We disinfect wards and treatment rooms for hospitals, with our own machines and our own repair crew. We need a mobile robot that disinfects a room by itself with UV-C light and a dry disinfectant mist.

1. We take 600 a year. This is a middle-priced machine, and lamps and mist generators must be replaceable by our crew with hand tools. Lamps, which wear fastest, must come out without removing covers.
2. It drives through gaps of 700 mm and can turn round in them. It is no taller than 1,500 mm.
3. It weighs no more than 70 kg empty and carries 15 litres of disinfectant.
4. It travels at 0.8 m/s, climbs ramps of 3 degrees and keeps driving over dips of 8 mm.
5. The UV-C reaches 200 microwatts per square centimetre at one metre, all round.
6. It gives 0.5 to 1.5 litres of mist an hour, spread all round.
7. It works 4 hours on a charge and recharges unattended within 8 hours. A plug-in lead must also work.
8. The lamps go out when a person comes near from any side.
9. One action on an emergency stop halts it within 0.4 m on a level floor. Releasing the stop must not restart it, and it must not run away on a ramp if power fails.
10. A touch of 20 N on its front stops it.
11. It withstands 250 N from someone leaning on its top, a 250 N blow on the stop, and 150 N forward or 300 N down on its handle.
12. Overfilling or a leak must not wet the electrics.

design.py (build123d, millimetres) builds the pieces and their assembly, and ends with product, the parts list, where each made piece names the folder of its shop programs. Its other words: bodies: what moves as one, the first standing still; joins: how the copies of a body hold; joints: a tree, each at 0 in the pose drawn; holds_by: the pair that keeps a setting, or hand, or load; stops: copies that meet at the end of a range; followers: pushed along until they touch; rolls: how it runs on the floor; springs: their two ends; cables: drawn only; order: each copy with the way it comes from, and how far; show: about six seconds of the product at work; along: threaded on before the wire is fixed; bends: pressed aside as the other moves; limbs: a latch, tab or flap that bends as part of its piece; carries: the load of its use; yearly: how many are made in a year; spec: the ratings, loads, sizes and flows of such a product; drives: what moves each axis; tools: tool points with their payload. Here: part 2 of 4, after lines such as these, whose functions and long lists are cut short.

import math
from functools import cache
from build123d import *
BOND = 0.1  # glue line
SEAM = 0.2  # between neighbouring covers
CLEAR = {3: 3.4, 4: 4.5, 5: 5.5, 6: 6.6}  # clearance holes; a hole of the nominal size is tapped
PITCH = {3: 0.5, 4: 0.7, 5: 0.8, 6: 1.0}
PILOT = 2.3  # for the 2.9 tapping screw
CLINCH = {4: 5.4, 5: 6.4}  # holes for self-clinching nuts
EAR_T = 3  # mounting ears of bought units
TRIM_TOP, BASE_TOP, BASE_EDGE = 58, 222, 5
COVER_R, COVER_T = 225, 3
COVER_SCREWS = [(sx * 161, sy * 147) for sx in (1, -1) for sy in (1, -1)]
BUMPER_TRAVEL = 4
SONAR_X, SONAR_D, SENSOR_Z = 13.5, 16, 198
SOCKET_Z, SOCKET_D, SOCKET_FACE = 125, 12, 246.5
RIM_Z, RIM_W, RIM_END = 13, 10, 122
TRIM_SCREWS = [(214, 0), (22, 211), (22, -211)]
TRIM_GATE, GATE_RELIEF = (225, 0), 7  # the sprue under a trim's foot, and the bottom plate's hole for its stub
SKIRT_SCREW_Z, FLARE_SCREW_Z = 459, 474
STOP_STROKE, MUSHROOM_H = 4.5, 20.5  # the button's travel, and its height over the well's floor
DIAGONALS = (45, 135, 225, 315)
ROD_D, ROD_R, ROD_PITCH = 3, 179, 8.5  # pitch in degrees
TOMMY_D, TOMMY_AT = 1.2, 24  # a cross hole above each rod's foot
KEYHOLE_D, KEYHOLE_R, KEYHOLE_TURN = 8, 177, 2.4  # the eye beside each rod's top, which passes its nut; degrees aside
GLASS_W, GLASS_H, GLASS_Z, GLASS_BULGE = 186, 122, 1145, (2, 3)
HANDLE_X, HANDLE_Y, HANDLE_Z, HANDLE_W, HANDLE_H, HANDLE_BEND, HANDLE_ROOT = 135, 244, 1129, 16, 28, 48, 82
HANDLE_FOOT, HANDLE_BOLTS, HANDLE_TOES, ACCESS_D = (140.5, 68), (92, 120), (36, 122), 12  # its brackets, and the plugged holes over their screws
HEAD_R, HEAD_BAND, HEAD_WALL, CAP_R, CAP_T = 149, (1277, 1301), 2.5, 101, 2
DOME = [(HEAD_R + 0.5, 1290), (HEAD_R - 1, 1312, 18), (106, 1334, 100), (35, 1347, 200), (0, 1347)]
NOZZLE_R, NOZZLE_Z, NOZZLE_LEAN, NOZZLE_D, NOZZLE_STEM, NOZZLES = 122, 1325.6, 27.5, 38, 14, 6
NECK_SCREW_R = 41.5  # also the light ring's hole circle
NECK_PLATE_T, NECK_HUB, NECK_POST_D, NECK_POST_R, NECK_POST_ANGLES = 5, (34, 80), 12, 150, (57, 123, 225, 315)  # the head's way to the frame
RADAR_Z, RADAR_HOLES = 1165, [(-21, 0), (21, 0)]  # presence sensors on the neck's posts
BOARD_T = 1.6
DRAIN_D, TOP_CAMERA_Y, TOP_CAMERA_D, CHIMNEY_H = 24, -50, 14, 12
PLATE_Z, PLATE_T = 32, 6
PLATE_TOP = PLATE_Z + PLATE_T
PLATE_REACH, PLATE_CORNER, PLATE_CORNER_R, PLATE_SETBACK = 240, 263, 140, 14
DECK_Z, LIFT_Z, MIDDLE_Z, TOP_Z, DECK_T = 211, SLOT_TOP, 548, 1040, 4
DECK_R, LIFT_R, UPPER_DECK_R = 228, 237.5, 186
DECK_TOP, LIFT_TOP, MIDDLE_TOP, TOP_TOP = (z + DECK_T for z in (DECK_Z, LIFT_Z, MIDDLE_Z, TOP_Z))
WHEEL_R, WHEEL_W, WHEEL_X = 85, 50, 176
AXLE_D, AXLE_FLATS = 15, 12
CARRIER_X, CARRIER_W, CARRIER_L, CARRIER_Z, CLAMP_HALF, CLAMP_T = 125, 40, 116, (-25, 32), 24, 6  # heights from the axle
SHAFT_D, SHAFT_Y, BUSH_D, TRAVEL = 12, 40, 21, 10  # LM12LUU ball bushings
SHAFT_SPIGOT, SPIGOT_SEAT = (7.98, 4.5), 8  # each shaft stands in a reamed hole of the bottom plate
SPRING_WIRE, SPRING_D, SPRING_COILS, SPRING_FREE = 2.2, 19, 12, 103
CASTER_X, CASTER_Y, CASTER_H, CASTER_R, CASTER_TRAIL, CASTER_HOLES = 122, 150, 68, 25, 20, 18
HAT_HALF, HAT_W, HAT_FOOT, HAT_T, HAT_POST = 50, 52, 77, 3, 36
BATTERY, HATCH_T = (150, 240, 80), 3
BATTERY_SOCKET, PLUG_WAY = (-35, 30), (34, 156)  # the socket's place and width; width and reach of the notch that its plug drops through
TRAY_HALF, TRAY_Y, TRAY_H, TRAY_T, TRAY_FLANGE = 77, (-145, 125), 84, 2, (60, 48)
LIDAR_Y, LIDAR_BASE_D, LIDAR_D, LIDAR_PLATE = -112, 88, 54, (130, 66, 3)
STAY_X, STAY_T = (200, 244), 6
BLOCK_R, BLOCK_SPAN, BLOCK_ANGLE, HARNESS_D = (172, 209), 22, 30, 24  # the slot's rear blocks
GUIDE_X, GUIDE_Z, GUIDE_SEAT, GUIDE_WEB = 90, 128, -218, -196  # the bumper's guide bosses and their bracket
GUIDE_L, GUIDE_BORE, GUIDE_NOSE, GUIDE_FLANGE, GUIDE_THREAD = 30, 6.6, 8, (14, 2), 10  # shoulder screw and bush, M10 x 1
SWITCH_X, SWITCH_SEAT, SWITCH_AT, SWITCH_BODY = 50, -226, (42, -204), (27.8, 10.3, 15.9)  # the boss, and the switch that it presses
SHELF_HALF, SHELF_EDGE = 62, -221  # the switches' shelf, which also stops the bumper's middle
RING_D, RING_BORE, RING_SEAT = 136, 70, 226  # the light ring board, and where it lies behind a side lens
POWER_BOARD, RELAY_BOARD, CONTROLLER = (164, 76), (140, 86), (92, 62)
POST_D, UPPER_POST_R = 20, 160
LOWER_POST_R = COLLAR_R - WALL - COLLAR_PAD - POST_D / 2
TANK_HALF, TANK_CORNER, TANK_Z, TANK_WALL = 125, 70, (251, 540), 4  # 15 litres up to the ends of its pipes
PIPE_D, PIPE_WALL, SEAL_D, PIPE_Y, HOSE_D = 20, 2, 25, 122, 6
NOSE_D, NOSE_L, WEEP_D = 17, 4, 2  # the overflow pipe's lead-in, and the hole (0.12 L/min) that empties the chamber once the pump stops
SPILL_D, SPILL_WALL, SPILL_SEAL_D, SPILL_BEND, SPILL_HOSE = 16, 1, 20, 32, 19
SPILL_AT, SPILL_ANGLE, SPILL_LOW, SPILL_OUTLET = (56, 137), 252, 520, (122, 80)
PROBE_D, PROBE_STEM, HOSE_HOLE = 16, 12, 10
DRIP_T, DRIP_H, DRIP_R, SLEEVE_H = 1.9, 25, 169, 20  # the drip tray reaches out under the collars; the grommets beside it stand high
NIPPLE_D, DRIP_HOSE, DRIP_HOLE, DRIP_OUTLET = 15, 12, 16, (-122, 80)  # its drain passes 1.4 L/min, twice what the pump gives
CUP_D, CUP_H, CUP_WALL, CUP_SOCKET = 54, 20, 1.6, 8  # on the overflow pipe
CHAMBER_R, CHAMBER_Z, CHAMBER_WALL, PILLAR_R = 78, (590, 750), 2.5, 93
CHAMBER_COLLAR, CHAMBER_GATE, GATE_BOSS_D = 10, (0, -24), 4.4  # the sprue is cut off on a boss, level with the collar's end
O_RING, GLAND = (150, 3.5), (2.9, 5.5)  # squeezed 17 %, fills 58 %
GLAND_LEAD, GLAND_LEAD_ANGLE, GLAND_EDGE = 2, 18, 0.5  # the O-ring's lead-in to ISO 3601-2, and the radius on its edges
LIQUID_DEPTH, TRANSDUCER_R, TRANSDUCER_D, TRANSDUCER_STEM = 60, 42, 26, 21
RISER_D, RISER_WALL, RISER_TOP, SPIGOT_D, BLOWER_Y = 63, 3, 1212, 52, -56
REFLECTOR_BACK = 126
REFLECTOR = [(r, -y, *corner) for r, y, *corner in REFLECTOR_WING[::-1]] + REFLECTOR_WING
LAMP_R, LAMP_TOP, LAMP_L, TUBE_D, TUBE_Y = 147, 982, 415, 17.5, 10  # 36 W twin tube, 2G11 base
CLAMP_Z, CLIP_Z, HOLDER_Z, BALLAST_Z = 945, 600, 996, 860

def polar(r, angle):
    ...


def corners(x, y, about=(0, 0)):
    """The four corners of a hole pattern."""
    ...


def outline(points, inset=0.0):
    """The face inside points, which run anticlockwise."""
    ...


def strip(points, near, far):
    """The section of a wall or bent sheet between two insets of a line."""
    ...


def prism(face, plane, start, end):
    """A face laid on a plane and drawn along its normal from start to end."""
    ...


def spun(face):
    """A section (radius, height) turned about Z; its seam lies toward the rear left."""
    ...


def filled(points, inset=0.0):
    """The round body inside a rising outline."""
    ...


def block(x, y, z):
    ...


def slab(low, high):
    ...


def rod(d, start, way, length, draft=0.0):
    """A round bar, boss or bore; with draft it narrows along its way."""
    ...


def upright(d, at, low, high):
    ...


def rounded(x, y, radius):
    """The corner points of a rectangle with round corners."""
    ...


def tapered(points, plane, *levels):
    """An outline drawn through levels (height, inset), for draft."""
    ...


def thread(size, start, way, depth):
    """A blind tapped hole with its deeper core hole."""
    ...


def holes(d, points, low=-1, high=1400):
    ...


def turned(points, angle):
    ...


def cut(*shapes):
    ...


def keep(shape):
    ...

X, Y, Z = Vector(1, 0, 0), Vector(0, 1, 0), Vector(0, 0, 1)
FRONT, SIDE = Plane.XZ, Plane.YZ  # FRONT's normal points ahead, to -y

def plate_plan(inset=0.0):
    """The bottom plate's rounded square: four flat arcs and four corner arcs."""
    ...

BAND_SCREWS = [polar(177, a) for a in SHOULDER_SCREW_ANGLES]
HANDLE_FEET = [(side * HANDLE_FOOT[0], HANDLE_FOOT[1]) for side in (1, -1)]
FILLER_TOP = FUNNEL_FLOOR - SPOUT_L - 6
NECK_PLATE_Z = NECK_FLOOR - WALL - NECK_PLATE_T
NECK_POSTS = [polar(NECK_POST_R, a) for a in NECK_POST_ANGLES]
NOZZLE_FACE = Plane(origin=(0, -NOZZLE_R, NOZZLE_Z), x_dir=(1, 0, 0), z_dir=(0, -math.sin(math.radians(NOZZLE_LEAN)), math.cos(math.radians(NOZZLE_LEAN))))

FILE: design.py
NOZZLE_PLACES = [Rot(0, 0, 360 / NOZZLES * k) * NOZZLE_FACE.location for k in range(NOZZLES)]


def make_head_top(drilled=True):
    with BuildPart() as top:
        add(filled(DOME))
        keep(slab(HEAD_BAND[1], 1360))
        cut(filled(DOME, HEAD_WALL) - (upright(2 * CAP_R + 5, (0, 0), 1320, 1360) - filled(DOME, CAP_T + 2.2)))
        cut(upright(2 * CAP_R + 2 * SEAM, (0, 0), 1320, 1360) - filled(DOME, CAP_T + BOND), upright(2 * CAP_R - 14, (0, 0), 1320, 1360))
        if drilled:
            cut(*(upright(NOZZLE_STEM, (0, 0), -10, 5).moved(place) for place in NOZZLE_PLACES))
    return top.part


def make_head_cap():
    with BuildPart() as cap:
        add(filled(DOME))
        cut(filled(DOME, CAP_T))
        keep(upright(2 * CAP_R, (0, 0), 1320, 1360))
        cut(upright(DRAIN_D, (0, 0), 1320, 1360), upright(TOP_CAMERA_D, (0, TOP_CAMERA_Y), 1320, 1360))
    return cap.part


def make_nozzle():
    r, stem = NOZZLE_D / 2, NOZZLE_STEM / 2 - BOND
    with BuildPart() as nozzle:
        add(spun(outline([(4.5, -5), (r + 0.3, -5), (r - 0.2, 3, 1.5), (10, 3, 3), (5, 1.5, 1)])))
        cut(filled(DOME, -0.05).moved(NOZZLE_FACE.location.inverse()))
        add(spun(outline([(4.5, -7), (stem - 0.5, -7), (stem - 0.06, -6), (stem + 0.01, 1), (5, 1)])))
    return nozzle.part


def make_drain_plug():
    r = DRAIN_D / 2
    with BuildPart() as plug:
        add(spun(outline([(r - 3, -7), (r - 0.8, -7), (r + 0.8, -3.4), (r + 0.4, -2.4), (r + 0.4, 0), (r + 4, 0), (r + 3, 2, 1), (0, 2), (0, -1), (r - 3.3, -1)])))  # a bead snaps under the cap
    return plug.part


# ---------------------------------------------------------------- Chassis

CASTERS = corners(CASTER_X, CASTER_Y)
HAT_ANGLES = [math.degrees(math.atan2(y, x)) - 90 for x, y in CASTERS]
HAT_TOP = CASTER_H + HAT_T


def on_hats(points):
    return [(x + u, y + v) for (x, y), angle in zip(CASTERS, HAT_ANGLES) for u, v in turned(points, angle)]


HAT_HOLES = corners(HAT_FOOT - 11, 14)
BASE_POSTS = [p for p in on_hats([(HAT_POST, 0), (-HAT_POST, 0)]) if abs(p[0]) > CASTER_X]
SHAFTS = corners(CARRIER_X, SHAFT_Y)
BUFFERS = [(CARRIER_X, 0), (-CARRIER_X, 0)]
BLOCK_ANGLES = (BLOCK_ANGLE, 180 - BLOCK_ANGLE)
REAR_POST = turned([BASE_POSTS[0]], -BLOCK_ANGLE)[0]
BLOCK_HOLES = [REAR_POST, (REAR_POST[0], -REAR_POST[1])]
BLOCK_SCREWS = [(side * x, y) for x, y in turned(BLOCK_HOLES[1:], BLOCK_ANGLE) for side in (1, -1)]
HARNESS = [polar(sum(BLOCK_R) / 2, a) for a in BLOCK_ANGLES]
BLOCK_SPILL = polar(sum(BLOCK_R) / 2, 17)
SPILL_WAY, DRIP_WAY = (turned([BLOCK_SPILL], a)[0] for a in BLOCK_ANGLES)
TRAY_SCREWS = corners(TRAY_HALF + 15, 85)
GUIDE_SCREWS = [(x, GUIDE_WEB + 21) for x in (-95, -35, 35, 95)]
BRACKET_LEAD_Z, BRACKET_LEAD_HOLE = 170, 16
BRACKET_LEADS = [(x, GUIDE_WEB, BRACKET_LEAD_Z) for x in (-SWITCH_AT[0], 0, SWITCH_AT[0])]
HATCH_SCREWS, STAY_SCREWS = corners(88, 50), corners(STAY_X[0] + 10, 8)
LIDAR_PLATE_SCREWS = corners(57, 22, (0, LIDAR_Y))
CONTACT_AT, CONTACTOR_AT, CHAIN_AT = (0, 190), (16, 150), (0, -150)
CONTACT_LEAD, SLOT_LEAD = (0, CONTACT_AT[1] - 8), (0, -36)
DRIVER_AT, RELAY_AT, CONTROLLER_AT = (0, 74), (0, -35), (0, -111)
FLANGE_Y, STANDOFF_H = TRAY_Y[1] + TRAY_T, 8
POWER_FACE = Plane(origin=(0, FLANGE_Y + STANDOFF_H, 132), x_dir=(-1, 0, 0), z_dir=(0, 1, 0))  # fuses and plugs face the rear shell
COMPUTER_AT, CONVERTERS_AT = (0, 135), [(-45, 10), (45, 10)]
SONAR_AT, IR_ANGLE = (0, -221), 38
IR_R = 221

# Mounting holes of bought units
BATTERY_HOLES, DRIVER_HOLES, COMPUTER_HOLES = corners(55, 100), corners(65, 38), corners(68, 35)
CONVERTER_HOLES, CONTACTOR_HOLES, CONTACT_HOLES = [(0, -31), (0, 31)], [(-19, 0), (19, 0)], [(-12, 0), (12, 0)]
LIDAR_HOLES, SONAR_HOLES, IR_HOLES, PUMP_HOLES = corners(24, 24), [(-28, 0), (28, 0)], [(-17, 0), (17, 0)], [(16, -22), (16, 22)]
RELAY_HOLES, CONTROLLER_HOLES = (corners(w / 2 - 5, h / 2 - 5) for w, h in (RELAY_BOARD, CONTROLLER))
POWER_HOLES = corners(52.5, 16, (0, 17))
CLAMP_SCREWS = corners(11, 16)
IR_SCREWS = [p for side in (1, -1) for p in turned([(x, -IR_R) for x, _ in IR_HOLES], side * IR_ANGLE)]


def about(centre, points):
    return [(centre[0] + x, centre[1] + y) for x, y in points]


def make_bottom_plate():
    """The battery and each hub motor drop out through it."""
    with BuildPart() as plate:
        with BuildSketch(Plane.XY.offset(PLATE_Z)):
            add(Face(plate_plan()) & outline(rounded((-300, 300), (-300, RIM_END), 0)))
            add(Face(plate_plan(PLATE_SETBACK)))
            with Locations((WHEEL_X, 0), (-WHEEL_X, 0)):
                RectangleRounded(WHEEL_W + 8, 2 * WHEEL_R + 4, 8, mode=Mode.SUBTRACT)
            with Locations((CARRIER_X + 15, 0), (-CARRIER_X - 15, 0)):
                RectangleRounded(CARRIER_W + 38, 2 * CLAMP_HALF + 2, 4, mode=Mode.SUBTRACT)
            RectangleRounded(BATTERY[0] + 4, BATTERY[1] + 4, 10, mode=Mode.SUBTRACT)
            with Locations((BATTERY_SOCKET[0], 0)):
                RectangleRounded(*PLUG_WAY, 8, align=(Align.CENTER, Align.MIN), mode=Mode.SUBTRACT)
            with Locations(CASTERS):
                Circle(HAT_HALF - 1, mode=Mode.SUBTRACT)
        extrude(amount=PLATE_T)
        holes(SPIGOT_SEAT, SHAFTS)
        holes(SPILL_SEAL_D, [SPILL_OUTLET])
        holes(DRIP_HOLE, [DRIP_OUTLET])
        holes(CLEAR[4], about(CONTACTOR_AT, CONTACTOR_HOLES))
        holes(5, on_hats(HAT_HOLES) + TRAY_SCREWS + HATCH_SCREWS)
        holes(4, TRIM_SCREWS + turned(TRIM_SCREWS, 180) + about(CONTACT_AT, CONTACT_HOLES) + [CHAIN_AT])
        holes(HOSE_HOLE, [CONTACT_LEAD])
        holes(GATE_RELIEF, [TRIM_GATE] + turned([TRIM_GATE], 180))
    return plate.part


def make_battery_hatch():
    x, y = BATTERY[0] / 2 + 5, BATTERY[1] / 2 + 5
    side = [(x, -y, 14), (x, -75, 10), (x + 17, -62, 10), (x + 17, 62, 10), (x, 75, 10), (x, y, 14)]
    right, left = (BATTERY_SOCKET[0] + s * (PLUG_WAY[0] / 2 + 4) for s in (1, -1))
    tongue = [(right, y, 6), (right, PLUG_WAY[1] + 4, 10), (left, PLUG_WAY[1] + 4, 10), (left, y, 6)]
    with BuildPart() as hatch:
        extrude(outline(side + tongue + [(-u, -v, r) for u, v, r in side]), HATCH_T, dir=Z)
        holes(CLEAR[5], BATTERY_HOLES + HATCH_SCREWS)
    return hatch.part


def make_caster_bracket():
    rise, bend = CASTER_H - PLATE_TOP, HAT_T
    line = [(-HAT_FOOT, 0), (-HAT_HALF, 0, 2 * bend), (-HAT_HALF, rise, bend), (HAT_HALF, rise, bend), (HAT_HALF, 0, 2 * bend), (HAT_FOOT, 0)]
    with BuildPart() as bracket:
        extrude(FRONT * strip(line, 0, HAT_T), HAT_W / 2, both=True)
        fillet([e for e in bracket.edges().filter_by(Axis.Z) if abs(e.center().X) > HAT_FOOT - 1], 12)
        holes(CLEAR[5], HAT_HOLES)
        holes(CLINCH[5], corners(CASTER_HOLES, CASTER_HOLES))
        holes(CLEAR[6], [(HAT_POST, 0), (-HAT_POST, 0)])
    return bracket.part


def post(d, length, size, both=True):
    """A round bar with faced, chamfered and tapped ends."""
    with BuildPart() as bar:
        Cylinder(d / 2, length, align=(Align.CENTER, Align.CENTER, Align.MIN))
        chamfer(bar.edges().filter_by(GeomType.CIRCLE), 0.5)
        cut(*thread(size, (0, 0, length), -Z, 2.5 * size))
        if both:
            cut(*thread(size, (0, 0, 0), Z, 2.5 * size))
    return bar.part


BUFFER_LOW = WHEEL_R + CARRIER_Z[1] + TRAVEL + 4
POSTS = {  # diameter, length, thread
    "Guide shaft": (SHAFT_D, DECK_Z - PLATE_TOP + SHAFT_SPIGOT[1], 6),
    "Base post": (16, DECK_Z - HAT_TOP, 6),
    "Buffer post": (16, DECK_Z - BUFFER_LOW, 6),
    "Lower post": (POST_D, MIDDLE_Z - LIFT_TOP, 6),
    "Upper post": (POST_D, TOP_Z - MIDDLE_TOP, 6),
    "Neck post": (NECK_POST_D, NECK_PLATE_Z - TOP_TOP, 6),
    "Chamber pillar": (10, CHAMBER_Z[1] - CHAMBER_WALL - MIDDLE_TOP, 4),
}

def make_guide_shaft():
    d, length, size = POSTS["Guide shaft"]
    spigot, depth = SHAFT_SPIGOT
    with BuildPart() as shaft:
        add([upright(d, (0, 0), depth, length), upright(spigot, (0, 0), 0, depth)])
        ends = shaft.edges().filter_by(GeomType.CIRCLE).group_by(Axis.Z)
        chamfer(ends[0] + ends[-1], 0.5)
        cut(*thread(size, (0, 0, length), -Z, 2.5 * size), *thread(size, (0, 0, 0), Z, 2.5 * size))
    return shaft.part


def make_base_post():
    return post(*POSTS["Base post"])


def make_buffer_post():
    return post(*POSTS["Buffer post"], both=False)


def make_lower_post():
    with BuildPart() as bar:
        add(post(*POSTS["Lower post"]))
        cut(*(h for z in (SKIRT_SCREW_Z, FLARE_SCREW_Z) for h in thread(4, (POST_D / 2, 0, z - LIFT_TOP), -X, 9)))
    return bar.part


def make_upper_post():
    return post(*POSTS["Upper post"])


def make_neck_post():
    """Drawn foot up."""
    with BuildPart() as bar:
        add(post(*POSTS["Neck post"], both=False))
        cut(*(h for z, _ in RADAR_HOLES for h in thread(3, (NECK_POST_D / 2, 0, NECK_PLATE_Z - RADAR_Z + z), -X, 6.5)))
    return bar.part


def make_chamber_pillar():
    return post(*POSTS["Chamber pillar"])


SLOT_POST = (12, LIFT_Z - DECK_TOP)


def make_slot_post():
    with BuildPart() as spacer:
        Cylinder(SLOT_POST[0] / 2, SLOT_POST[1], align=(Align.CENTER, Align.CENTER, Align.MIN))
        chamfer(spacer.edges().filter_by(GeomType.CIRCLE), 0.5)
        holes(CLEAR[6], [(0, 0)])
    return spacer.part


BUSH_SEAT = BUSH_D + 0.03  # the bushings are set with retaining compound, which cures with the carrier on its shafts
CLAMP_SEAT = 0.5 - AXLE_FLATS / 2  # the cap stays 0.5 clear of the carrier, so that it squeezes the axle


def make_wheel_carrier():
    low, high = CARRIER_Z
    with BuildPart() as carrier:
        with BuildSketch(Plane.XY.offset(low)):
            RectangleRounded(CARRIER_W, CARRIER_L, 8)
            with Locations((0, SHAFT_Y), (0, -SHAFT_Y)):
                Circle(BUSH_SEAT / 2, mode=Mode.SUBTRACT)
        extrude(amount=high - low)
        chamfer([e for e in carrier.edges().group_by(Axis.Z)[-1] if e.is_closed], 0.5)
        cut(block((-30, 30), (-CLAMP_HALF, CLAMP_HALF), (low, CLAMP_SEAT)), block((-30, 30), (-AXLE_D / 2 - 0.1, AXLE_D / 2 + 0.1), (low, AXLE_FLATS / 2)))
        cut(*(h for p in CLAMP_SCREWS for h in thread(5, (*p, CLAMP_SEAT), Z, 12)))
    return carrier.part


def make_axle_cap():
    with BuildPart() as cap:
        with BuildSketch():
            RectangleRounded(CARRIER_W, 2 * CLAMP_HALF - 1, 4)
        extrude(amount=CLAMP_T)
        holes(6.2, CLAMP_SCREWS)
    return cap.part


def tube(d, bore, length):
    with BuildPart() as piece:
        with BuildSketch():
            Circle(d / 2)
            Circle(bore / 2, mode=Mode.SUBTRACT)
        extrude(amount=length)
    return piece.part


SPRING_SEAT = WHEEL_R + CARRIER_Z[1] + 2.5
BUFFER_H = WHEEL_R + CARRIER_Z[0] - TRAVEL - PLATE_TOP
BUMPER_SPRING = {"wire": 0.7, "outer": 10, "active_coils": 6, "free_length": 29, "fitted_length": GUIDE_WEB - GUIDE_FLANGE[1] - GUIDE_SEAT - 1}


def make_wheel_spring():
    return tube(SPRING_D, SPRING_D - 2 * SPRING_WIRE, DECK_Z - SPRING_SEAT)


def make_bumper_spring():
    return tube(BUMPER_SPRING["outer"], BUMPER_SPRING["outer"] - 2 * BUMPER_SPRING["wire"], BUMPER_SPRING["fitted_length"])


def make_rebound_buffer():
    return tube(37, SHAFT_D + 0.2, BUFFER_H)


def make_electronics_tray():
    foot = TRAY_HALF + 24
    line = [(-foot, 0), (-TRAY_HALF, 0, 2 * TRAY_T), (-TRAY_HALF, TRAY_H, TRAY_T), (TRAY_HALF, TRAY_H, TRAY_T), (TRAY_HALF, 0, 2 * TRAY_T), (foot, 0)]
    with BuildPart() as tray:
        add(prism(strip(line, 0, TRAY_T), FRONT, -TRAY_Y[1], -TRAY_Y[0]))
        for side in (1, -1):  # the feet stop short of the casters
            cut(*(block(sorted((x * (TRAY_HALF - 0.5), x * 110)), sorted((side * 98, side * 150)), (-1, 45)) for x in (1, -1)))
        back = FLANGE_Y + TRAY_T
        extrude(SIDE * strip([(TRAY_Y[1] - 5, TRAY_H), (back, TRAY_H, 2 * TRAY_T), (back, TRAY_H + TRAY_FLANGE[1])], 0, TRAY_T), TRAY_FLANGE[0], both=True)  # carries the power board
        cut(*(Pos(0, 0, -PLATE_TOP) * (POWER_FACE * upright(4.2, p, -STANDOFF_H - 1, 0)) for p in POWER_HOLES))
        holes(CLEAR[5], TRAY_SCREWS, -1, 5)
        holes(CLEAR[4], about(DRIVER_AT, DRIVER_HOLES))
        holes(4.2, about(RELAY_AT, RELAY_HOLES) + about(CONTROLLER_AT, CONTROLLER_HOLES))
    return tray.part


HANGER_SCREWS = about(COMPUTER_AT, COMPUTER_HOLES) + [p for c in CONVERTERS_AT for p in about(c, CONVERTER_HOLES)] + LIDAR_PLATE_SCREWS + GUIDE_SCREWS


def make_base_deck():
    """Every unit hangs under it by screws from below, so that the body above stays on."""
    with BuildPart() as deck:
        with BuildSketch(Plane.XY.offset(DECK_Z)):
            Circle(DECK_R)
        extrude(amount=DECK_T)
        holes(CLEAR[6], SHAFTS + BUFFERS + BASE_POSTS)
        holes(CLINCH[5], BLOCK_SCREWS)
        holes(4, COVER_SCREWS + HANGER_SCREWS + STAY_SCREWS)
        holes(3, about(SONAR_AT, SONAR_HOLES) + IR_SCREWS)
        holes(LIDAR_BASE_D + 2, [(0, LIDAR_Y)])
        holes(HARNESS_D, HARNESS + [SPILL_WAY])
        holes(DRIP_HOLE, [DRIP_WAY])
        holes(HOSE_HOLE, [SLOT_LEAD])
    return deck.part


def make_lidar_plate():
    with BuildPart() as plate:
        with BuildSketch():
            RectangleRounded(*LIDAR_PLATE[:2], 8)
        extrude(amount=LIDAR_PLATE[2])
        holes(CLEAR[4], about((0, -LIDAR_Y), LIDAR_PLATE_SCREWS))
        holes(CLEAR[3], LIDAR_HOLES)
        holes(HARNESS_D, [(0, 0)])
    return plate.part


def make_trim_stay():
    """Backs the top of the ring round a side disc against knocks."""
    with BuildPart() as stay:
        extrude(outline(rounded(STAY_X, (-16, 16), 5)), STAY_T, dir=Z)
        holes(CLEAR[4], STAY_SCREWS[:2])
    return stay.part


def block_plan(grow=0.0):
    with BuildSketch() as plan:
        Circle(BLOCK_R[1] + grow)
        Circle(BLOCK_R[0] - grow, mode=Mode.SUBTRACT)
        Polygon((-2.7 * grow, 0), polar(300, -BLOCK_SPAN), polar(300, BLOCK_SPAN), align=None, mode=Mode.INTERSECT)
        fillet(plan.vertices(), 6 + grow)
    return plan.sketch.face()


def make_slot_block():
    with BuildPart() as piece:
        extrude(block_plan(), SLOT_POST[1], dir=Z)
        holes(CLEAR[6], BLOCK_HOLES)
        holes(HARNESS_D, [(sum(BLOCK_R) / 2, 0)])
        holes(SPILL_HOSE + 1, [BLOCK_SPILL])
    return piece.part


def make_base_cover():
    with BuildPart() as cover:
        with BuildSketch(Plane.XY.offset(BASE_TOP - COVER_T)):
            Circle(COVER_R)
            add([block_plan(0.6).rotate(Axis.Z, a) for a in BLOCK_ANGLES], mode=Mode.SUBTRACT)
        extrude(amount=COVER_T)
        holes(LIDAR_BASE_D + 1, [(0, LIDAR_Y)])
        holes(SLOT_POST[0] + 1, [p for p in BASE_POSTS if p[1] < 0])
        holes(CLEAR[4], COVER_SCREWS)
        holes(8, [SLOT_LEAD])
    return cover.part


SWITCH_HOLES = [(11.1, 2.8), (-11.1, 13.1)]  # along and above the base of a 28 mm microswitch: 22.2 x 10.3
SWITCH_SHELF = GUIDE_Z - SWITCH_BODY[1] / 2
SWITCH_SCREWS = [(side * (SWITCH_AT[0] + x), SWITCH_AT[1] - up) for side in (1, -1) for x, up in SWITCH_HOLES]
BUSH_TAIL = GUIDE_SEAT + 1 + GUIDE_L - GUIDE_WEB
BUSH_NOSE = GUIDE_L - BUMPER_TRAVEL - BUSH_TAIL


def make_bumper_bush():
    """Its flange takes a bump into the bracket; its nut lets it be set to the bumper's bosses."""
    with BuildPart() as bush:
        add([upright(GUIDE_NOSE, (0, 0), -BUSH_NOSE, 0), upright(GUIDE_FLANGE[0], (0, 0), -GUIDE_FLANGE[1], 0), upright(GUIDE_THREAD, (0, 0), 0, BUSH_TAIL)])
        chamfer(bush.edges().group_by(Axis.Z)[-1], 0.6)
        holes(GUIDE_BORE, [(0, 0)], -BUSH_NOSE)
    return bush.part


def make_bumper_bracket():
    """Its two cheeks bear on the deck."""
    low, half, back = GUIDE_Z - 14, 102, GUIDE_WEB + 42
    with BuildPart() as bracket:
        extrude(SIDE * strip([(GUIDE_WEB, low), (GUIDE_WEB, DECK_Z, 6), (GUIDE_WEB + 32, DECK_Z)], -3, 0), half, both=True)
        cheeks = prism(strip([(-half - 7, back), (-half - 7, GUIDE_WEB, 6), (half + 7, GUIDE_WEB, 6), (half + 7, back)], 0, 3), Plane.XY, low, DECK_Z)
        add(cheeks & prism(outline([(GUIDE_WEB - 1, low), (GUIDE_WEB + 22, low), (back, DECK_Z - 30), (back, DECK_Z), (GUIDE_WEB + 9, DECK_Z), (GUIDE_WEB + 9, DECK_Z - 9), (GUIDE_WEB - 1, DECK_Z - 9)]), SIDE, -120, 120))
        cut(block((-SHELF_HALF - 4, SHELF_HALF + 4), (GUIDE_WEB - 1, GUIDE_WEB + 4), (0, SWITCH_SHELF + 7)))
        extrude(SIDE * strip([(SHELF_EDGE, SWITCH_SHELF), (GUIDE_WEB, SWITCH_SHELF, 3), (GUIDE_WEB, SWITCH_SHELF + 7)], -3, 0), SHELF_HALF, both=True)  # shelf for the switches
        holes(CLEAR[4], GUIDE_SCREWS, DECK_Z - 5)
        holes(3, SWITCH_SCREWS)
        cut(*(rod(GUIDE_THREAD + 1, (side * GUIDE_X, GUIDE_WEB - 1, GUIDE_Z), Y, 5) for side in (1, -1)))
        cut(*(rod(BRACKET_LEAD_HOLE, Vector(p) - Y, Y, 5) for p in BRACKET_LEADS))
    return bracket.part


# ---------------------------------------------------------------- Upper frame, tank and mist system

LOWER_POSTS = [polar(LOWER_POST_R, a) for a in DIAGONALS]
UPPER_POSTS = [polar(UPPER_POST_R, a) for a in (0, 90, 180, 270)]
PILLARS = [polar(PILLAR_R, a) for a in DIAGONALS]
RODS = [polar(ROD_R, a + k * ROD_PITCH) for a in DIAGONALS for k in (-1, 0, 1)]
KEYHOLES = [polar(KEYHOLE_R, a + k * ROD_PITCH + math.copysign(KEYHOLE_TURN, math.tan(math.radians(a)))) for a in DIAGONALS for k in (-1, 0, 1)]  # away from the handle's brackets
RING_HOLES = [polar(NECK_SCREW_R, a) for a in (90, 210, 330)]
SLOT_RING_SCREWS = about((0, LIDAR_Y), [(x, -y) for x, y in RING_HOLES])
POWER_BUTTON_AT, RELEASE_AT, PUMP_AT, SUCTION_AT, PROBE_AT = (0, 216), (56, 197), (0, -122), (-44, -100), (-100, 0)
RISER_WAYS = [polar(150, 19), polar(150, 161)]  # where the harness passes the middle deck
HATCHES = [(-100, 0), (-62, -40)]
FLANGE_R, DOWEL_SEAT = 134, 3.97
REFLECTOR_SCREWS = [(FLANGE_R, 10), (FLANGE_R, -10)]
LAMP_CONTROLLER_AT, FAN_AT, FAN_HOLES = (0, -88), (100, 0), [(-25, -25), (25, 25)]
SPEAKER_X, SPEAKER_Z, SPEAKER_FEET, SPEAKER_HOLES = 178, 1120, [(UPPER_POST_R, 22), (UPPER_POST_R, -22)], corners(27, 27)
TRANSDUCERS = [polar(TRANSDUCER_R, 48 * k - 30) for k in range(6)]  # none stands under the blower
BLOWER_HOLES = [(-16, -16), (16, 16)]
LID_Z, LID_T, DUCT_H = CHAMBER_Z[1], 3, 12
LID_INLET, LID_PROBE = (56, 0), (-42, -46)
SPILL_INLET = about(SPILL_AT, [polar(2 * SPILL_BEND, SPILL_ANGLE)])[0]


def make_lifting_deck():
    with BuildPart() as deck:
        with BuildSketch(Plane.XY.offset(LIFT_Z)):
            Circle(LIFT_R)
        extrude(amount=DECK_T)
        holes(CLEAR[6], BASE_POSTS + LOWER_POSTS)
        holes(CLEAR[5], BLOCK_SCREWS)
        holes(HARNESS_D, HARNESS + [SPILL_WAY])
        holes(3, SLOT_RING_SCREWS)
        holes(16, [POWER_BUTTON_AT])  # M16 x 1
        holes(22.3, [RELEASE_AT])
        holes(NIPPLE_D, [DRIP_WAY])
    return deck.part


def make_middle_deck():
    with BuildPart() as deck:
        with BuildSketch(Plane.XY.offset(MIDDLE_Z)):
            Circle(UPPER_DECK_R)
        extrude(amount=DECK_T)
        holes(CLEAR[6], LOWER_POSTS + UPPER_POSTS)
        holes(CLEAR[4], PILLARS)
        holes(4, about(PUMP_AT, PUMP_HOLES))
        holes(SEAL_D + 9, [(0, 0), (0, PIPE_Y), SPILL_INLET])  # the tank's seals are in sight as their pipes go in
        holes(SPILL_HOSE + 2, [SPILL_AT])
        holes(HARNESS_D, RISER_WAYS + [PROBE_AT, SUCTION_AT])
        holes(DOWEL_SEAT, [polar(FLANGE_R, a) for a in DIAGONALS])  # reamed for the reflectors' dowels
        holes(ROD_D, RODS)
    return deck.part


def make_top_deck():
    with BuildPart() as deck:
        with BuildSketch(Plane.XY.offset(TOP_Z)):
            Circle(UPPER_DECK_R)
        extrude(amount=DECK_T)
        holes(RISER_D + 2, [(0, 0)])
        holes(SEAL_D, [(0, PIPE_Y)])
        holes(56, [FAN_AT])
        holes(HARNESS_D, HATCHES)
        holes(CLEAR[6], UPPER_POSTS + NECK_POSTS)
        holes(CLEAR[4], [p for a in DIAGONALS for p in turned(REFLECTOR_SCREWS, a)])
        holes(CLINCH[5], HANDLE_FEET)
        holes(4, BAND_SCREWS + SPEAKER_FEET + turned(SPEAKER_FEET, 180) + about(FAN_AT, FAN_HOLES))
        holes(4.2, about(LAMP_CONTROLLER_AT, CONTROLLER_HOLES))
        with BuildSketch(Plane.XY.offset(TOP_Z)):
            for seat, eye in zip(RODS, KEYHOLES):
                SlotCenterPoint((Vector(seat) + Vector(eye)) / 2, seat, CLEAR[3])
            with Locations(KEYHOLES):
                Circle(KEYHOLE_D / 2)
        extrude(amount=DECK_T, mode=Mode.SUBTRACT)
    return deck.part


def tank_body(inset=0.0, low=TANK_Z[0], high=TANK_Z[1], edge=10):
    """A rounded square with its flats toward the posts."""
    with BuildPart() as body:
        with BuildSketch(Plane.XY.offset(low + inset)):
            RectangleRounded(2 * (TANK_HALF - inset), 2 * (TANK_HALF - inset), TANK_CORNER - inset, rotation=45)
        extrude(amount=high - low - 2 * inset)
        fillet(body.edges().filter_by(Plane.XY), edge - inset)
    return body.part


TANK_OPENINGS = [(SEAL_D, (0, 0)), (SEAL_D, (0, PIPE_Y)), (SPILL_SEAL_D, SPILL_INLET), (PROBE_D, PROBE_AT), (HOSE_HOLE, SUCTION_AT)]


def make_tank():
    with BuildPart() as tank:
        add(tank_body())
        cut(tank_body(TANK_WALL))
        cut(*(upright(d, p, TANK_Z[1] - 10, TANK_Z[1]) for d, p in TANK_OPENINGS))
    return tank.part


def drip_plan():
    """Four lobes between the posts; the notches at the posts centre the tank within 1.5, and one lobe runs out to the drain."""
    notch, span = (TANK_HALF + 2.5) / math.cos(math.radians(6)), 26
    lobe = [(notch, -39, 14), (DRIP_R, -span, 16), (DRIP_R / math.cos(math.radians(span)), 0, 130), (DRIP_R, span, 16), (notch, 39, 14)]
    points = [(*polar(r, a + turn), corner) for turn in (0, 90, 180, 270) for r, a, corner in lobe]
    x, y = DRIP_WAY[0] - 17, DRIP_WAY[1] + 16.5
    points[11:13] = [(-152, y, 20), (x, y, 16), (x, 20, 30), (-172, -20, 80)]
    return points


def drip_plug(inset):
    """The drip tray's shape, run on past its rim; inset 0 is its outside."""
    with BuildPart() as plug:
        extrude(outline(drip_plan(), inset).moved(Pos(0, 0, inset)), DRIP_H + 10 - inset, dir=Z, taper=-5)
        fillet(plug.edges().group_by(Axis.Z)[0], 6 - inset)
    return plug.part


def make_drip_tray():
    with BuildPart() as tray:
        add(drip_plug(0))
        cut(drip_plug(DRIP_T))
        keep(slab(0, DRIP_H))
        holes(NIPPLE_D, [DRIP_WAY])
    return tray.part


def chamber_flange():
    with BuildSketch() as flange:
        Circle(CHAMBER_R + 8)
        with PolarLocations(PILLAR_R - 6, 4, 45):
            SlotOverall(28, 16)
        fillet([v for v in flange.vertices() if abs(math.hypot(v.X, v.Y) - CHAMBER_R - 8) < 0.01 and min(abs(v.X), abs(v.Y)) > 1], 4)
    return flange.sketch.face()


LID_SKIRT_R = CHAMBER_R - CHAMBER_WALL - 0.3
MOUTH_R, MOUTH_Z = LID_SKIRT_R + GLAND[0] + CHAMBER_WALL, CHAMBER_Z[1] - GLAND[1] - CHAMBER_WALL
CHAMBER = [(0, CHAMBER_Z[0]), (CHAMBER_R - 3, CHAMBER_Z[0], 6), (CHAMBER_R, MOUTH_Z), (MOUTH_R - 0.07, MOUTH_Z), (MOUTH_R, CHAMBER_Z[1])]  # the mouth is stepped for the O-ring


def make_chamber():
    with BuildPart() as chamber:
        add(filled(CHAMBER))
        extrude(chamber_flange().moved(Pos(0, 0, CHAMBER_Z[1])), CHAMBER_WALL, dir=-Z)
        cut(filled([*CHAMBER[:-1], (MOUTH_R + 0.07, CHAMBER_Z[1] + 8)], CHAMBER_WALL))
        land = chamber.faces().sort_by(Axis.Z)[-1]
        chamfer(land.inner_wires()[0].edges(), GLAND_LEAD * math.tan(math.radians(GLAND_LEAD_ANGLE)), GLAND_LEAD, reference=land)
        fillet(chamber.faces().filter_by(GeomType.CONE).sort_by(Axis.Z)[-1].edges().filter_by(GeomType.CIRCLE), GLAND_EDGE)
        add(rod(PIPE_D + 5, (0, 0, CHAMBER_Z[0]), -Z, CHAMBER_COLLAR, 1))  # the overflow pipe is welded in this collar
        add(rod(GATE_BOSS_D, (*CHAMBER_GATE, CHAMBER_Z[0]), -Z, CHAMBER_COLLAR, 1))
        cut(rod(PIPE_D + 0.35, (0, 0, CHAMBER_Z[0] - CHAMBER_COLLAR), Z, CHAMBER_COLLAR + 3, 0.6))
        holes(TRANSDUCER_D, TRANSDUCERS)
        holes(CLEAR[4], PILLARS)
    return chamber.part


def make_chamber_lid():
    blower = (0, BLOWER_Y)
    with BuildPart() as lid:
        extrude(chamber_flange(), LID_T, dir=Z)
        add(spun(outline([(LID_SKIRT_R - 1.3, -8), (LID_SKIRT_R - 0.6, -8), (LID_SKIRT_R - 0.03, -6), (LID_SKIRT_R + 0.03, 0), (LID_SKIRT_R - 1.6, 0)])))  # skirt inside the O-ring
        add(rod(RISER_D + 6, (0, 0, LID_T), Z, 18, 1))  # socket for the riser
        add([rod(40, (*blower, LID_T), Z, DUCT_H, 1), *(rod(7, (*p, LID_T), Z, DUCT_H, 1) for p in about(blower, BLOWER_HOLES))])
        add(tapered(rounded((-24, 24), (-35, -32.6), 1), Plane.XY, (-35, 0.4), (0, 0)))  # baffle between blower and riser
        cut(rod(RISER_D + 0.5, (0, 0, LID_T + 18), -Z, 18, 0.6), rod(35.4, (*blower, LID_T + DUCT_H), -Z, LID_T + DUCT_H, 1))
        holes(RISER_D - 2 * RISER_WALL, [(0, 0)])
        holes(CLEAR[4], PILLARS)
        holes(PROBE_D, [LID_PROBE])
        holes(HOSE_HOLE, [LID_INLET])
        holes(PILOT, about(blower, BLOWER_HOLES), 2)
    return lid.part


TANK_FLOOR = TANK_Z[0] + TANK_WALL
PIPE_LOW = TANK_Z[1] - 10  # the overflow pipe vents the tank until the liquid reaches it
WEEP_AT = CHAMBER_Z[0] + CHAMBER_WALL + WEEP_D - PIPE_LOW
CUP_Z = CHAMBER_Z[0] + CHAMBER_WALL + LIQUID_DEPTH - CUP_H
PIPES = {  # diameter, wall, length
    "Riser": (RISER_D, RISER_WALL, RISER_TOP - LID_Z - LID_T),
    "Filler pipe": (PIPE_D, PIPE_WALL, FILLER_TOP - TANK_FLOOR),
    "Overflow pipe": (PIPE_D, PIPE_WALL, CUP_Z - PIPE_LOW),
}


def pipe(d, wall, length):
    return tube(d, d - 2 * wall, length)


def make_riser():
    return pipe(*PIPES["Riser"])


def make_filler_pipe():
    """Its mitred foot leads it into the tank's seal and stands on the tank's floor."""
    with BuildPart() as filler:
        add(pipe(*PIPES["Filler pipe"]))
        split(bisect_by=Plane(origin=(0, 0, PIPE_D / 2), z_dir=(-1, 0, 1)))
    return filler.part


def make_overflow_pipe():
    """It stands under the riser: the drain hose goes down both to the tank's floor."""
    d, wall, length = PIPES["Overflow pipe"]
    with BuildPart() as overflow:
        add(spun(outline([(d / 2 - wall, 0), (NOSE_D / 2, 0), (d / 2, NOSE_L), (d / 2, length), (d / 2 - wall, length)])))
        cut(rod(WEEP_D, (0, 0, WEEP_AT), X, d))
    return overflow.part


def make_overflow_cup():
    """Its rim is the chamber's weir. Nearly as wide as the riser's bore, it leads the drain hose into the overflow pipe."""
    bore, seat, r = PIPE_D / 2 - PIPE_WALL, PIPE_D / 2 + 0.05, CUP_D / 2
    with BuildPart() as cup:
        add(spun(outline([(seat + 0.1, -CUP_SOCKET), (seat + CUP_WALL, -CUP_SOCKET), (seat + CUP_WALL + 0.2, 2), (r, CUP_H), (r - 1.3 * CUP_WALL, CUP_H), (bore, 1), (bore, 0), (seat, 0)])))
    return cup.part


def make_spill_pipe():
    """What is poured into a full tank leaves over this bend, 80 mm under the chamber's liquid, and runs out under the base."""
    top = MIDDLE_Z + SPILL_BEND
    with BuildPart() as spill:
        with BuildLine(FRONT):
            Line((0, SPILL_LOW), (0, MIDDLE_Z))
            ThreePointArc((0, MIDDLE_Z), (SPILL_BEND, top), (2 * SPILL_BEND, MIDDLE_Z))
            Line((2 * SPILL_BEND, MIDDLE_Z), (2 * SPILL_BEND, PIPE_LOW))
        with BuildSketch(Plane.XY.offset(SPILL_LOW)):
            Circle(SPILL_D / 2)
            Circle(SPILL_D / 2 - SPILL_WALL, mode=Mode.SUBTRACT)
        sweep()
    return spill.part


LAMP_SCREWS = [(y, z) for z in (HOLDER_Z, CLAMP_Z, CLIP_Z) for y in (16, -16)]
BALLAST_SCREWS = [(0, BALLAST_Z + 65), (0, BALLAST_Z - 65)]


def make_reflector():
    back, end = REFLECTOR_BACK - 1, FLANGE_R + 7
    with BuildPart() as reflector:
        extrude(strip(REFLECTOR, 0, 1).moved(Pos(0, 0, MIDDLE_TOP + 4)), TOP_Z - MIDDLE_TOP - 8, dir=Z)
        extrude(FRONT * strip([(end, TOP_Z), (back, TOP_Z, 2), (back, MIDDLE_TOP, 2), (end, MIDDLE_TOP)], 0, 1), 21, both=True)
        holes(CLINCH[4], REFLECTOR_SCREWS, TOP_Z - 5)
        holes(4.3, [(FLANGE_R, 0)], 0, MIDDLE_TOP + 5)
        cut(*(rod(CLEAR[4], (back - 1, *p), X, 3) for p in LAMP_SCREWS + BALLAST_SCREWS), rod(8, (back - 1, 0, HOLDER_Z), X, 3))
    return reflector.part


ROD_L = TOP_TOP + 6 - MIDDLE_Z


def make_guard_rod():
    """Threaded at both ends and drawn taut, so that a push of 50 N stops 9 mm short of the lamp.
    A pin in its cross hole unscrews it from the window. Lifted over the sill, its top slides into the keyhole's eye, and it comes right out with its nut."""
    with BuildPart() as guard:
        Cylinder(ROD_D / 2, ROD_L, align=(Align.CENTER, Align.CENTER, Align.MIN))
        cut(rod(TOMMY_D, (-ROD_D, 0, TOMMY_AT), X, 2 * ROD_D))
    return guard.part


def make_speaker_bracket():
    with BuildPart() as bracket:
        extrude(FRONT * strip([(SPEAKER_X - 30, TOP_TOP), (SPEAKER_X, TOP_TOP, 4), (SPEAKER_X, SPEAKER_Z + 35)], 0, 2), 34, both=True)
        holes(CLEAR[4], SPEAKER_FEET)
        holes(12, UPPER_POSTS[:1])
        cut(rod(56, (SPEAKER_X - 3, 0, SPEAKER_Z), X, 4), *(rod(CLEAR[3], (SPEAKER_X - 3, y, SPEAKER_Z + z), X, 4) for y, z in SPEAKER_HOLES))
    return bracket.part


def handle_bracket(side):
    """An upright plate beside a leg of the handle; it stands on two toes, and its foot is screwed down from above, ahead of the leg's end."""
    (x, y), (front, rear) = HANDLE_FOOT, HANDLE_TOES
    web, top, nose = HANDLE_X - HANDLE_W / 2, HANDLE_Z + 14 - TOP_TOP, HANDLE_BOLTS[1] + 10
    plate = [(front, 0), (y - 21, 0), (y - 21, 10), (y + 21, 10), (y + 21, 0), (rear, 0), (rear, 20), (nose, top - 28), (nose, top, 6), (HANDLE_ROOT, top, 6), (front, 20)]
    with BuildPart() as bracket:
        add(prism(outline(plate), SIDE, web - 3, web))
        add(prism(strip([(web - 3, 10), (web - 3, 0, 6), (x + 10, 0)], 0, 3), FRONT, -y - 18, -y + 18))
        holes(CLEAR[6], [HANDLE_FOOT])
        cut(*(rod(CLEAR[6], (web - 4, bolt, HANDLE_Z - TOP_TOP), X, 5) for bolt in HANDLE_BOLTS))
        if side < 0:
            mirror(about=SIDE, mode=Mode.REPLACE)
    return bracket.part


def make_handle_bracket_left():
    return handle_bracket(1)


def make_handle_bracket_right():
    return handle_bracket(-1)

# ---------------------------------------------------------------- Circuit boards, bare

RING_LEADS = [polar(NECK_SCREW_R, 270)]


def make_light_ring():
    with BuildPart() as board:
        add(tube(RING_D, RING_BORE, BOARD_T))
        holes(3.2, RING_HOLES)
        holes(5, RING_LEADS)
    return board.part


def bare_board(size, points):
    with BuildPart() as board:
        with BuildSketch():
            RectangleRounded(*size, 3)
        extrude(amount=BOARD_T)
        holes(3.2, points)
    return board.part


def make_power_board():
    return bare_board(POWER_BOARD, POWER_HOLES)


def make_relay_board():
    return bare_board(RELAY_BOARD, RELAY_HOLES)


def make_controller_board():
    return bare_board(CONTROLLER, CONTROLLER_HOLES)


# ---------------------------------------------------------------- Standard parts


def screw(d, length, head, height, crown, key=None):
    """The head bears on z = 0; without a key size it has a cross recess."""
    with BuildPart() as piece:
        add(spun(outline([(0, -length), (d * 0.38, -length), (d / 2, d * 0.12 - length), (d / 2, 0), (head / 2, 0), (head / 2, height * crown[0]), (head * crown[1] / 2, height), (0, height)])))
        with BuildSketch(Plane.XY.offset(height)):
            if key:
                RegularPolygon(key / 2, 6, major_radius=False)
            else:
                Rectangle(d, 0.7)
                Rectangle(0.7, d)
        extrude(amount=-height * 0.55, mode=Mode.SUBTRACT)
    return piece.part


def button_screw(d, length):
    return screw(d, length, {3: 5.7, 4: 7.6, 5: 9.5, 6: 10.5}[d], 0.55 * d, (0.35, 0.6), {3: 2, 4: 2.5, 5: 3, 6: 4}[d])


def cap_screw(d, length):
    return screw(d, length, {3: 5.5, 5: 8.5, 6: 10}[d], d, (0.9, 0.9), {3: 2.5, 5: 4, 6: 5}[d])


def tapping_screw(length):
    return screw(2.9, length, 5.5, 2.4, (0.58, 0.66))


def stack(*steps):
    """A round part from steps (diameter, from, to) along Z."""
    with BuildPart() as piece:
        add([upright(d, (0, 0), low, high) for d, low, high in steps])
    return piece.part


def bored(bore, *steps):
    with BuildPart() as piece:
        add(stack(*steps))
        holes(bore, [(0, 0)], -100)
    return piece.part


def nut(d, flats, height):
    with BuildPart() as piece:
        with BuildSketch():
            RegularPolygon(flats / 2, 6, major_radius=False)
            Circle(d / 2, mode=Mode.SUBTRACT)
        extrude(amount=height)
    return piece.part


def hexagon_bolt(d, length, flats, height):
    with BuildPart() as piece:
        with BuildSketch():
            RegularPolygon(flats / 2, 6, major_radius=False)
        extrude(amount=height)
        add(stack((d, -length, 0)))
    return piece.part


def lock_nut():
    """M3, with a nylon insert."""
    with BuildPart() as piece:
        add([nut(3, 5.5, 2.4), bored(3, (5, 2.4, 4))])
    return piece.part


def clinch_nut(size):
    return bored(size, (CLINCH[size], -0.9, 0), ({4: 7.9, 5: 8.7}[size], 0, 2))


def o_ring(bore, cord):
    with BuildPart() as piece:
        Torus((bore + cord) / 2, cord / 2)
    return piece.part


def dowel(d, length):
    with BuildPart() as piece:
        add(stack((d, 0, length)))
        chamfer(piece.edges().filter_by(GeomType.CIRCLE), d / 10)
    return piece.part


def rubber_foot(d, height):
    with BuildPart() as piece:
        Cone(0.42 * d, d / 2, height, align=(Align.CENTER, Align.CENTER, Align.MAX))
    return piece.part


def shoulder_screw():
    with BuildPart() as piece:
        add(stack((5, -9, 0), (6, 0, GUIDE_L), (10, GUIDE_L, GUIDE_L + 4.5)))
        with BuildSketch(Plane.XY.offset(GUIDE_L + 4.5)):
            RegularPolygon(1.5, 6, major_radius=False)
        extrude(amount=-2.5, mode=Mode.SUBTRACT)
    return piece.part


# ---------------------------------------------------------------- Bought units

MOTOR_BEARINGS, STATOR_R, STATOR_W, STATOR_TEETH = (-23, 12), 56, 24, 27


def motor_stator():
    """Axle and laminations; the axle runs along Z, inboard toward -Z."""
    inboard, shoulder = CARRIER_X - CARRIER_W / 2 - 1 - WHEEL_X, CARRIER_X + CARRIER_W / 2 - WHEEL_X
    with BuildPart() as stator:
        add(stack((AXLE_D, inboard, 21), (30, -10, 8), (80, -2, 2)))
        add(bored(76, (2 * STATOR_R, -STATOR_W / 2, STATOR_W / 2)))
        with BuildSketch():
            with PolarLocations(STATOR_R - 6, STATOR_TEETH):
                Rectangle(14, 5)
        extrude(amount=STATOR_W, both=True, mode=Mode.SUBTRACT)
        cut(*(block((-10, 10), sorted((side * AXLE_FLATS / 2, side * 10)), (inboard, shoulder)) for side in (1, -1)))
        holes(8, [(0, 0)], inboard, -6)
    return stator.part


def motor_winding():
    with BuildPart() as winding:
        add([bored(86, (106, low, low + 4)) for low in (STATOR_W / 2, -STATOR_W / 2 - 4)])
        with BuildSketch():
            with PolarLocations(STATOR_R - 8, STATOR_TEETH):
                Rectangle(9, 4.6)
        extrude(amount=STATOR_W / 2, both=True)
    return winding.part


def motor_rotor():
    half = [(8, -25), (20, -25), (24, -23), (68, -23), (68, 23), (24, 23), (20, 25), (0, 25), (0, 22), (12, 22), (12, 21), (16, 21), (16, 12), (20, 12), (22, 19), (63, 19), (63, -19), (22, -19), (20, -14), (16, -14), (16, -23), (12, -23), (12, -24), (8, -24)]
    with BuildPart() as rotor:
        add(spun(outline(half)))
    return rotor.part


def motor_tyre():
    half, r = WHEEL_W / 2, WHEEL_R
    tread = [p for z in (-11, 11) for p in ((r, z - 1.5), (r - 2, z - 1.5), (r - 2, z + 1.5), (r, z + 1.5))]
    with BuildPart() as tyre:
        add(spun(outline([(68, -half + 2), (72, -half), (r, -half, 8), *tread, (r, half, 8), (72, half), (68, half - 2)])))
    return tyre.part


def unit(size, points, thread_size, depth=8, corner=3, fins=0, sockets=()):
    """A cased unit that stands on z = 0, with tapped holes in its base; sockets: (x, side in y, width)."""
    length, width, height = size
    with BuildPart() as case:
        with BuildSketch():
            RectangleRounded(length, width, corner)
        extrude(amount=height)
        if fins:
            with Locations((0, 0, height)), GridLocations((length - 16) / fins, 0, fins, 1):
                Box((length - 16) / fins * 0.6, width, 14, mode=Mode.SUBTRACT)
        cut(*(block((x - w / 2, x + w / 2), sorted((side * (width / 2 - 6), side * width)), (height / 2 - 5, height / 2 + 4)) for x, side, w in sockets))
        holes(thread_size, points, 0, depth)
    return case.part


def eared(case, ears, points, size):
    """A unit on a base plate whose ears have clearance holes."""
    with BuildPart() as piece:
        add([case, unit((*ears, EAR_T), [], size)])
        holes(CLEAR[size], points, 0, EAR_T)
    return piece.part


def taps(size, points, depth=8, start=0):
    return [{"male": False, "d": size, "pitch": PITCH[size], "from": [x, y, start], "to": [x, y, start + depth]} for x, y in points]


def caster_plate():
    with BuildPart() as plate:
        add([unit((50, 50, 3), corners(CASTER_HOLES, CASTER_HOLES), CLEAR[5], corner=5), stack((40, -5, 0), (10, -10, 0), (16, -12, -10))])
    return plate.part


def caster_fork():
    top = CASTER_H - 8.05
    with BuildPart() as fork:
        add(stack((40, top - 4.9, top)))
        add(prism(outline([(9, top - 4), (CASTER_TRAIL - 10, CASTER_R - 8, 7), (CASTER_TRAIL + 10, CASTER_R - 8, 7), (CASTER_TRAIL - 1, top - 4)]), SIDE, -4, 4))
        holes(10.1, [(0, 0)], top - 6)
        cut(rod(8.1, (-5, CASTER_TRAIL, CASTER_R), X, 10))
    return fork.part


def caster_wheel():
    with BuildPart() as wheel:
        add([spun(outline([(0, z), (17, z), (CASTER_R, z, 3), (CASTER_R, z + 13, 3), (17, z + 13), (0, z + 13)])) for z in (4.3, -17.3)] + [stack((8, -5, 5))])
    return wheel.part


def lidar_base():
    with BuildPart() as base:
        add(stack((LIDAR_BASE_D, 0, 13)))
        holes(3, LIDAR_HOLES, 0, 6)
    return base.part


SONAR_CAN = (SONAR_D, SONAR_D - 3.6, 16.5)  # the bright can round each transducer: diameter, bore, length
SONAR_FACE = 11


def sonar():
    """Hangs under the deck, drawn upside down; two transducers look along +Y."""
    with BuildPart() as module:
        add(eared(unit((46, 2 * SONAR_FACE, 23), [], 3), (64, 10), SONAR_HOLES, 3))
        add([rod(SONAR_CAN[1], (side * SONAR_X, SONAR_FACE, DECK_Z - SENSOR_Z), Y, SONAR_CAN[2] - 1.5) for side in (1, -1)])
    return module.part


def infrared():
    with BuildPart() as module:
        add([eared(unit((24, 12, 22), [], 3), (42, 9), IR_HOLES, 3), block((-19, 19), (4, 29), (DECK_Z - SENSOR_Z - 9, DECK_Z - SENSOR_Z + 9))])
    return module.part


def contact_block():
    with BuildPart() as piece:
        add(unit((108, 30, 12), [], 4))
        holes(CLEAR[4], CONTACT_HOLES)
        cut(dock_contacts())
    return piece.part


def dock_contacts():
    with BuildPart() as contacts:
        with BuildSketch(Plane.XY.offset(10)):
            with Locations((35, 0), (-35, 0)):
                RectangleRounded(32, 24, 3)
        extrude(amount=5)
    return contacts.part


def antistatic_chain():
    with BuildPart() as piece:
        add([bored(4.3, (10, 0, 1)), block((4, 12), (-3, 3), (0, 1)), upright(3, (10, 0), 0, PLATE_Z - 3)])
    return piece.part


def switch_lever():
    """The bumper presses it 3.7 mm: it trips after 2 and bottoms after 5.5."""
    with BuildPart() as lever:
        extrude(FRONT * strip([(-13.3, 9), (-13.3, 16.6), (13.5, 21.3)], 0, 0.4), 2.5, both=True)
    return lever.part


def microswitch():
    with BuildPart() as switch:
        add(unit(SWITCH_BODY, [], 3, corner=1))
        cut(switch_lever(), *(rod(3.2, (x, -10, up), Y, 20) for x, up in SWITCH_HOLES))
    return switch.part


def charging_socket():
    with BuildPart() as socket:
        add([stack((SOCKET_D, -16, 0)), prism(outline([(-27, 0, 4), (0, -12, 14), (27, 0, 4), (0, 12, 14)]), Plane.XY, 0, 3), stack((13, 3, 4.5))])
    return socket.part


def stop_button():
    """The mushroom's stem slides in its bore; spring, latch and contacts aren't drawn"""
    with BuildPart() as button:
        add(stack((22, -12, 0), (20, -26, -12), (28, 0, 4)))
        cut(stack((16.1, 2, 4), (18.1, -STOP_STROKE, 2)))
    return button.part


def stop_mushroom():
    with BuildPart() as mushroom:
        add([stack((18, 0, 2), (16, 2, 12)), spun(outline([(0, 12), (19, 12), (19, 18, 3), (8, MUSHROOM_H), (0, MUSHROOM_H)]))])
    return mushroom.part


def brake_release():
    """Its contact blocks stand on the deck, and its button looks down through it."""
    return stack((16, -DECK_T - 3.5, 0), (22, -DECK_T - 3, 0), (34, 0, 52))


def push_in_seal(stem, hole, depth, grip=1):
    """A flanged rubber sleeve, squeezed by a sixth between a stem and its hole; round a soft hose or lead it grips the hole harder."""
    squeeze = (hole - stem) / 10
    with BuildPart() as seal:
        add(bored(stem - squeeze, (hole + grip * squeeze, -depth, 0), (hole + min(hole / 2, 6), 0, 2)))
        chamfer(seal.edges().group_by(Axis.Z)[-1].sort_by(SortBy.RADIUS)[0], 2 * squeeze)
    return seal.part


def duckbill():
    """Its lips open at 5 mbar, so that the blower's air stays in; they are drawn open"""
    return bored(SPILL_D - 3, (SPILL_D, 2, 22), (SPILL_SEAL_D + 6, 0, 2), (SPILL_SEAL_D + 0.6, -PLATE_T - 2, 0), (SPILL_D, -16, -PLATE_T - 2))


def drain_nipple():
    """Squeezed into the tray's floor and the deck under it; the hose is pushed up into it."""
    return bored(DRIP_HOSE - 0.4, (NIPPLE_D + 4, 0, 1.2), (NIPPLE_D + 0.5, -16, 0))


def grommet(bore, hole, sleeve=0):
    """For an edge in a deck; a sleeve keeps out what runs along the deck."""
    return bored(bore, (hole + 0.6, -DECK_T, sleeve), (hole + 5, 0, 1.5))


def atomiser():
    """Its stem is pushed up through its seal until the lip stands over it."""
    return stack((TRANSDUCER_D, -17.5, -2), (TRANSDUCER_STEM, -2, 6), (TRANSDUCER_STEM + 1.4, 6, 7))


def probe(reach, *floats):
    with BuildPart() as piece:
        add(stack((20, 2, 4), (PROBE_STEM, -6, 2), (8, -reach, 0), *((15, -depth, 23 - depth) for depth in floats)))
    return piece.part


def fan(size, height, points, hole):
    with BuildPart() as piece:
        add(unit((size, size, height), points, hole, height))
        cut(bored(size * 0.45, (size - 4, 2, height)))
        with BuildSketch():
            Circle(size / 2 - 2)
            Circle(size * 0.225, mode=Mode.SUBTRACT)
            Rectangle(size, 2, mode=Mode.SUBTRACT)
            Rectangle(2, size, mode=Mode.SUBTRACT)
        extrude(amount=2, mode=Mode.SUBTRACT)
        add([(Pos(size * 0.33, 0, height / 2 + 1) * Rot(35, 0, 0) * block((-size * 0.13, size * 0.11), (-size * 0.12, size * 0.12), (-0.5, 0.5))).rotate(Axis.Z, a) for a in range(0, 360, 72)])
    return piece.part


def pump():
    with BuildPart() as piece:
        add([unit((56, 34, 10), [], 4), rod(32, (-4, 0, 24), X, 46), block((-28, -4), (-17, 17), (8, 42)), block((8, 24), (-27, 27), (0, EAR_T))])
        add([upright(4.8, (-16, y), 42, 54) for y in (-8, 8)])  # barbs for the 4 x 6 hose
        holes(CLEAR[4], PUMP_HOLES, 0, EAR_T)
    return piece.part


LAMP_BASE_H = 30


def lamp_tubes():
    top, tip = -LAMP_BASE_H, -LAMP_L
    with BuildPart() as tubes:
        for side in (1, -1):
            add(spun(outline([(0, tip), (TUBE_D / 2, tip, 5), (TUBE_D / 2, top), (0, top)])).moved(Pos(0, side * TUBE_Y)))
        add(rod(9, (0, -TUBE_Y, tip + 16), Y, 2 * TUBE_Y))
    return tubes.part


LAMP_PINS = [(0, y) for y in (-15, -5, 5, 15)]  # 2G11


def lamp_base():
    with BuildPart() as base:
        with BuildSketch():
            SlotOverall(44, 23.6, rotation=90)
        extrude(amount=-LAMP_BASE_H)
        add([upright(2.4, p, 0, 7) for p in LAMP_PINS])
    return base.part


def lamp_holder():
    back = REFLECTOR_BACK - LAMP_R
    with BuildPart() as holder:
        add(prism(outline([(back, -24), (14, -27, 6), (14, 27, 6), (back, 24)]), Plane.XY, 0, 26))
        add(rod(7.4, (back, 0, HOLDER_Z - LAMP_TOP), -X, 4))  # its neck takes the lead through the reflector
        holes(2.4, LAMP_PINS, 0, 9)
        cut(*(rod(4, (back, y, HOLDER_Z - LAMP_TOP), X, 11) for y in (16, -16)))
    return holder.part


def lamp_clamp(height):
    """A saddle and a strap with two screws that face the window, drawn as one ring"""
    back = REFLECTOR_BACK - LAMP_R
    with BuildPart() as clamp:
        with BuildSketch():
            add(outline([(back, -21), (-4, -21), (-4, -33, 2), (4, -33, 2), (4, -22), (12, -19, 6), (12, 19, 6), (4, 22), (4, 33, 2), (-4, 33, 2), (-4, 21), (back, 21)]))
            SlotOverall(2 * TUBE_Y + TUBE_D, TUBE_D, rotation=90, mode=Mode.SUBTRACT)
        extrude(amount=height / 2, both=True)
        add([rod(5.5, (4, y, 0), X, 2) for y in (28, -28)])
        cut(*(rod(4, (back, y, 0), X, 11) for y in (16, -16)))
    return clamp.part


def side_taps(z):
    back = REFLECTOR_BACK - LAMP_R
    return [{"male": False, "d": 4, "pitch": 0.7, "from": [back, y, z], "to": [back + 11, y, z]} for y in (16, -16)]


VIEW_AREA = (154, 86)


def screen_bezel():
    with BuildPart() as bezel:
        with BuildSketch():
            with BuildLine():
                x, y = GLASS_W / 2 - GLASS_BULGE[0], GLASS_H / 2 - GLASS_BULGE[1]
                for s in (1, -1):
                    ThreePointArc((s * x, -y), (s * GLASS_W / 2, 0), (s * x, y))
                    ThreePointArc((-x, s * y), (0, s * GLASS_H / 2), (x, s * y))
            fillet(make_face().vertices(), 12)
            Rectangle(*VIEW_AREA, mode=Mode.SUBTRACT)
        extrude(amount=1.5)
    return bezel.part
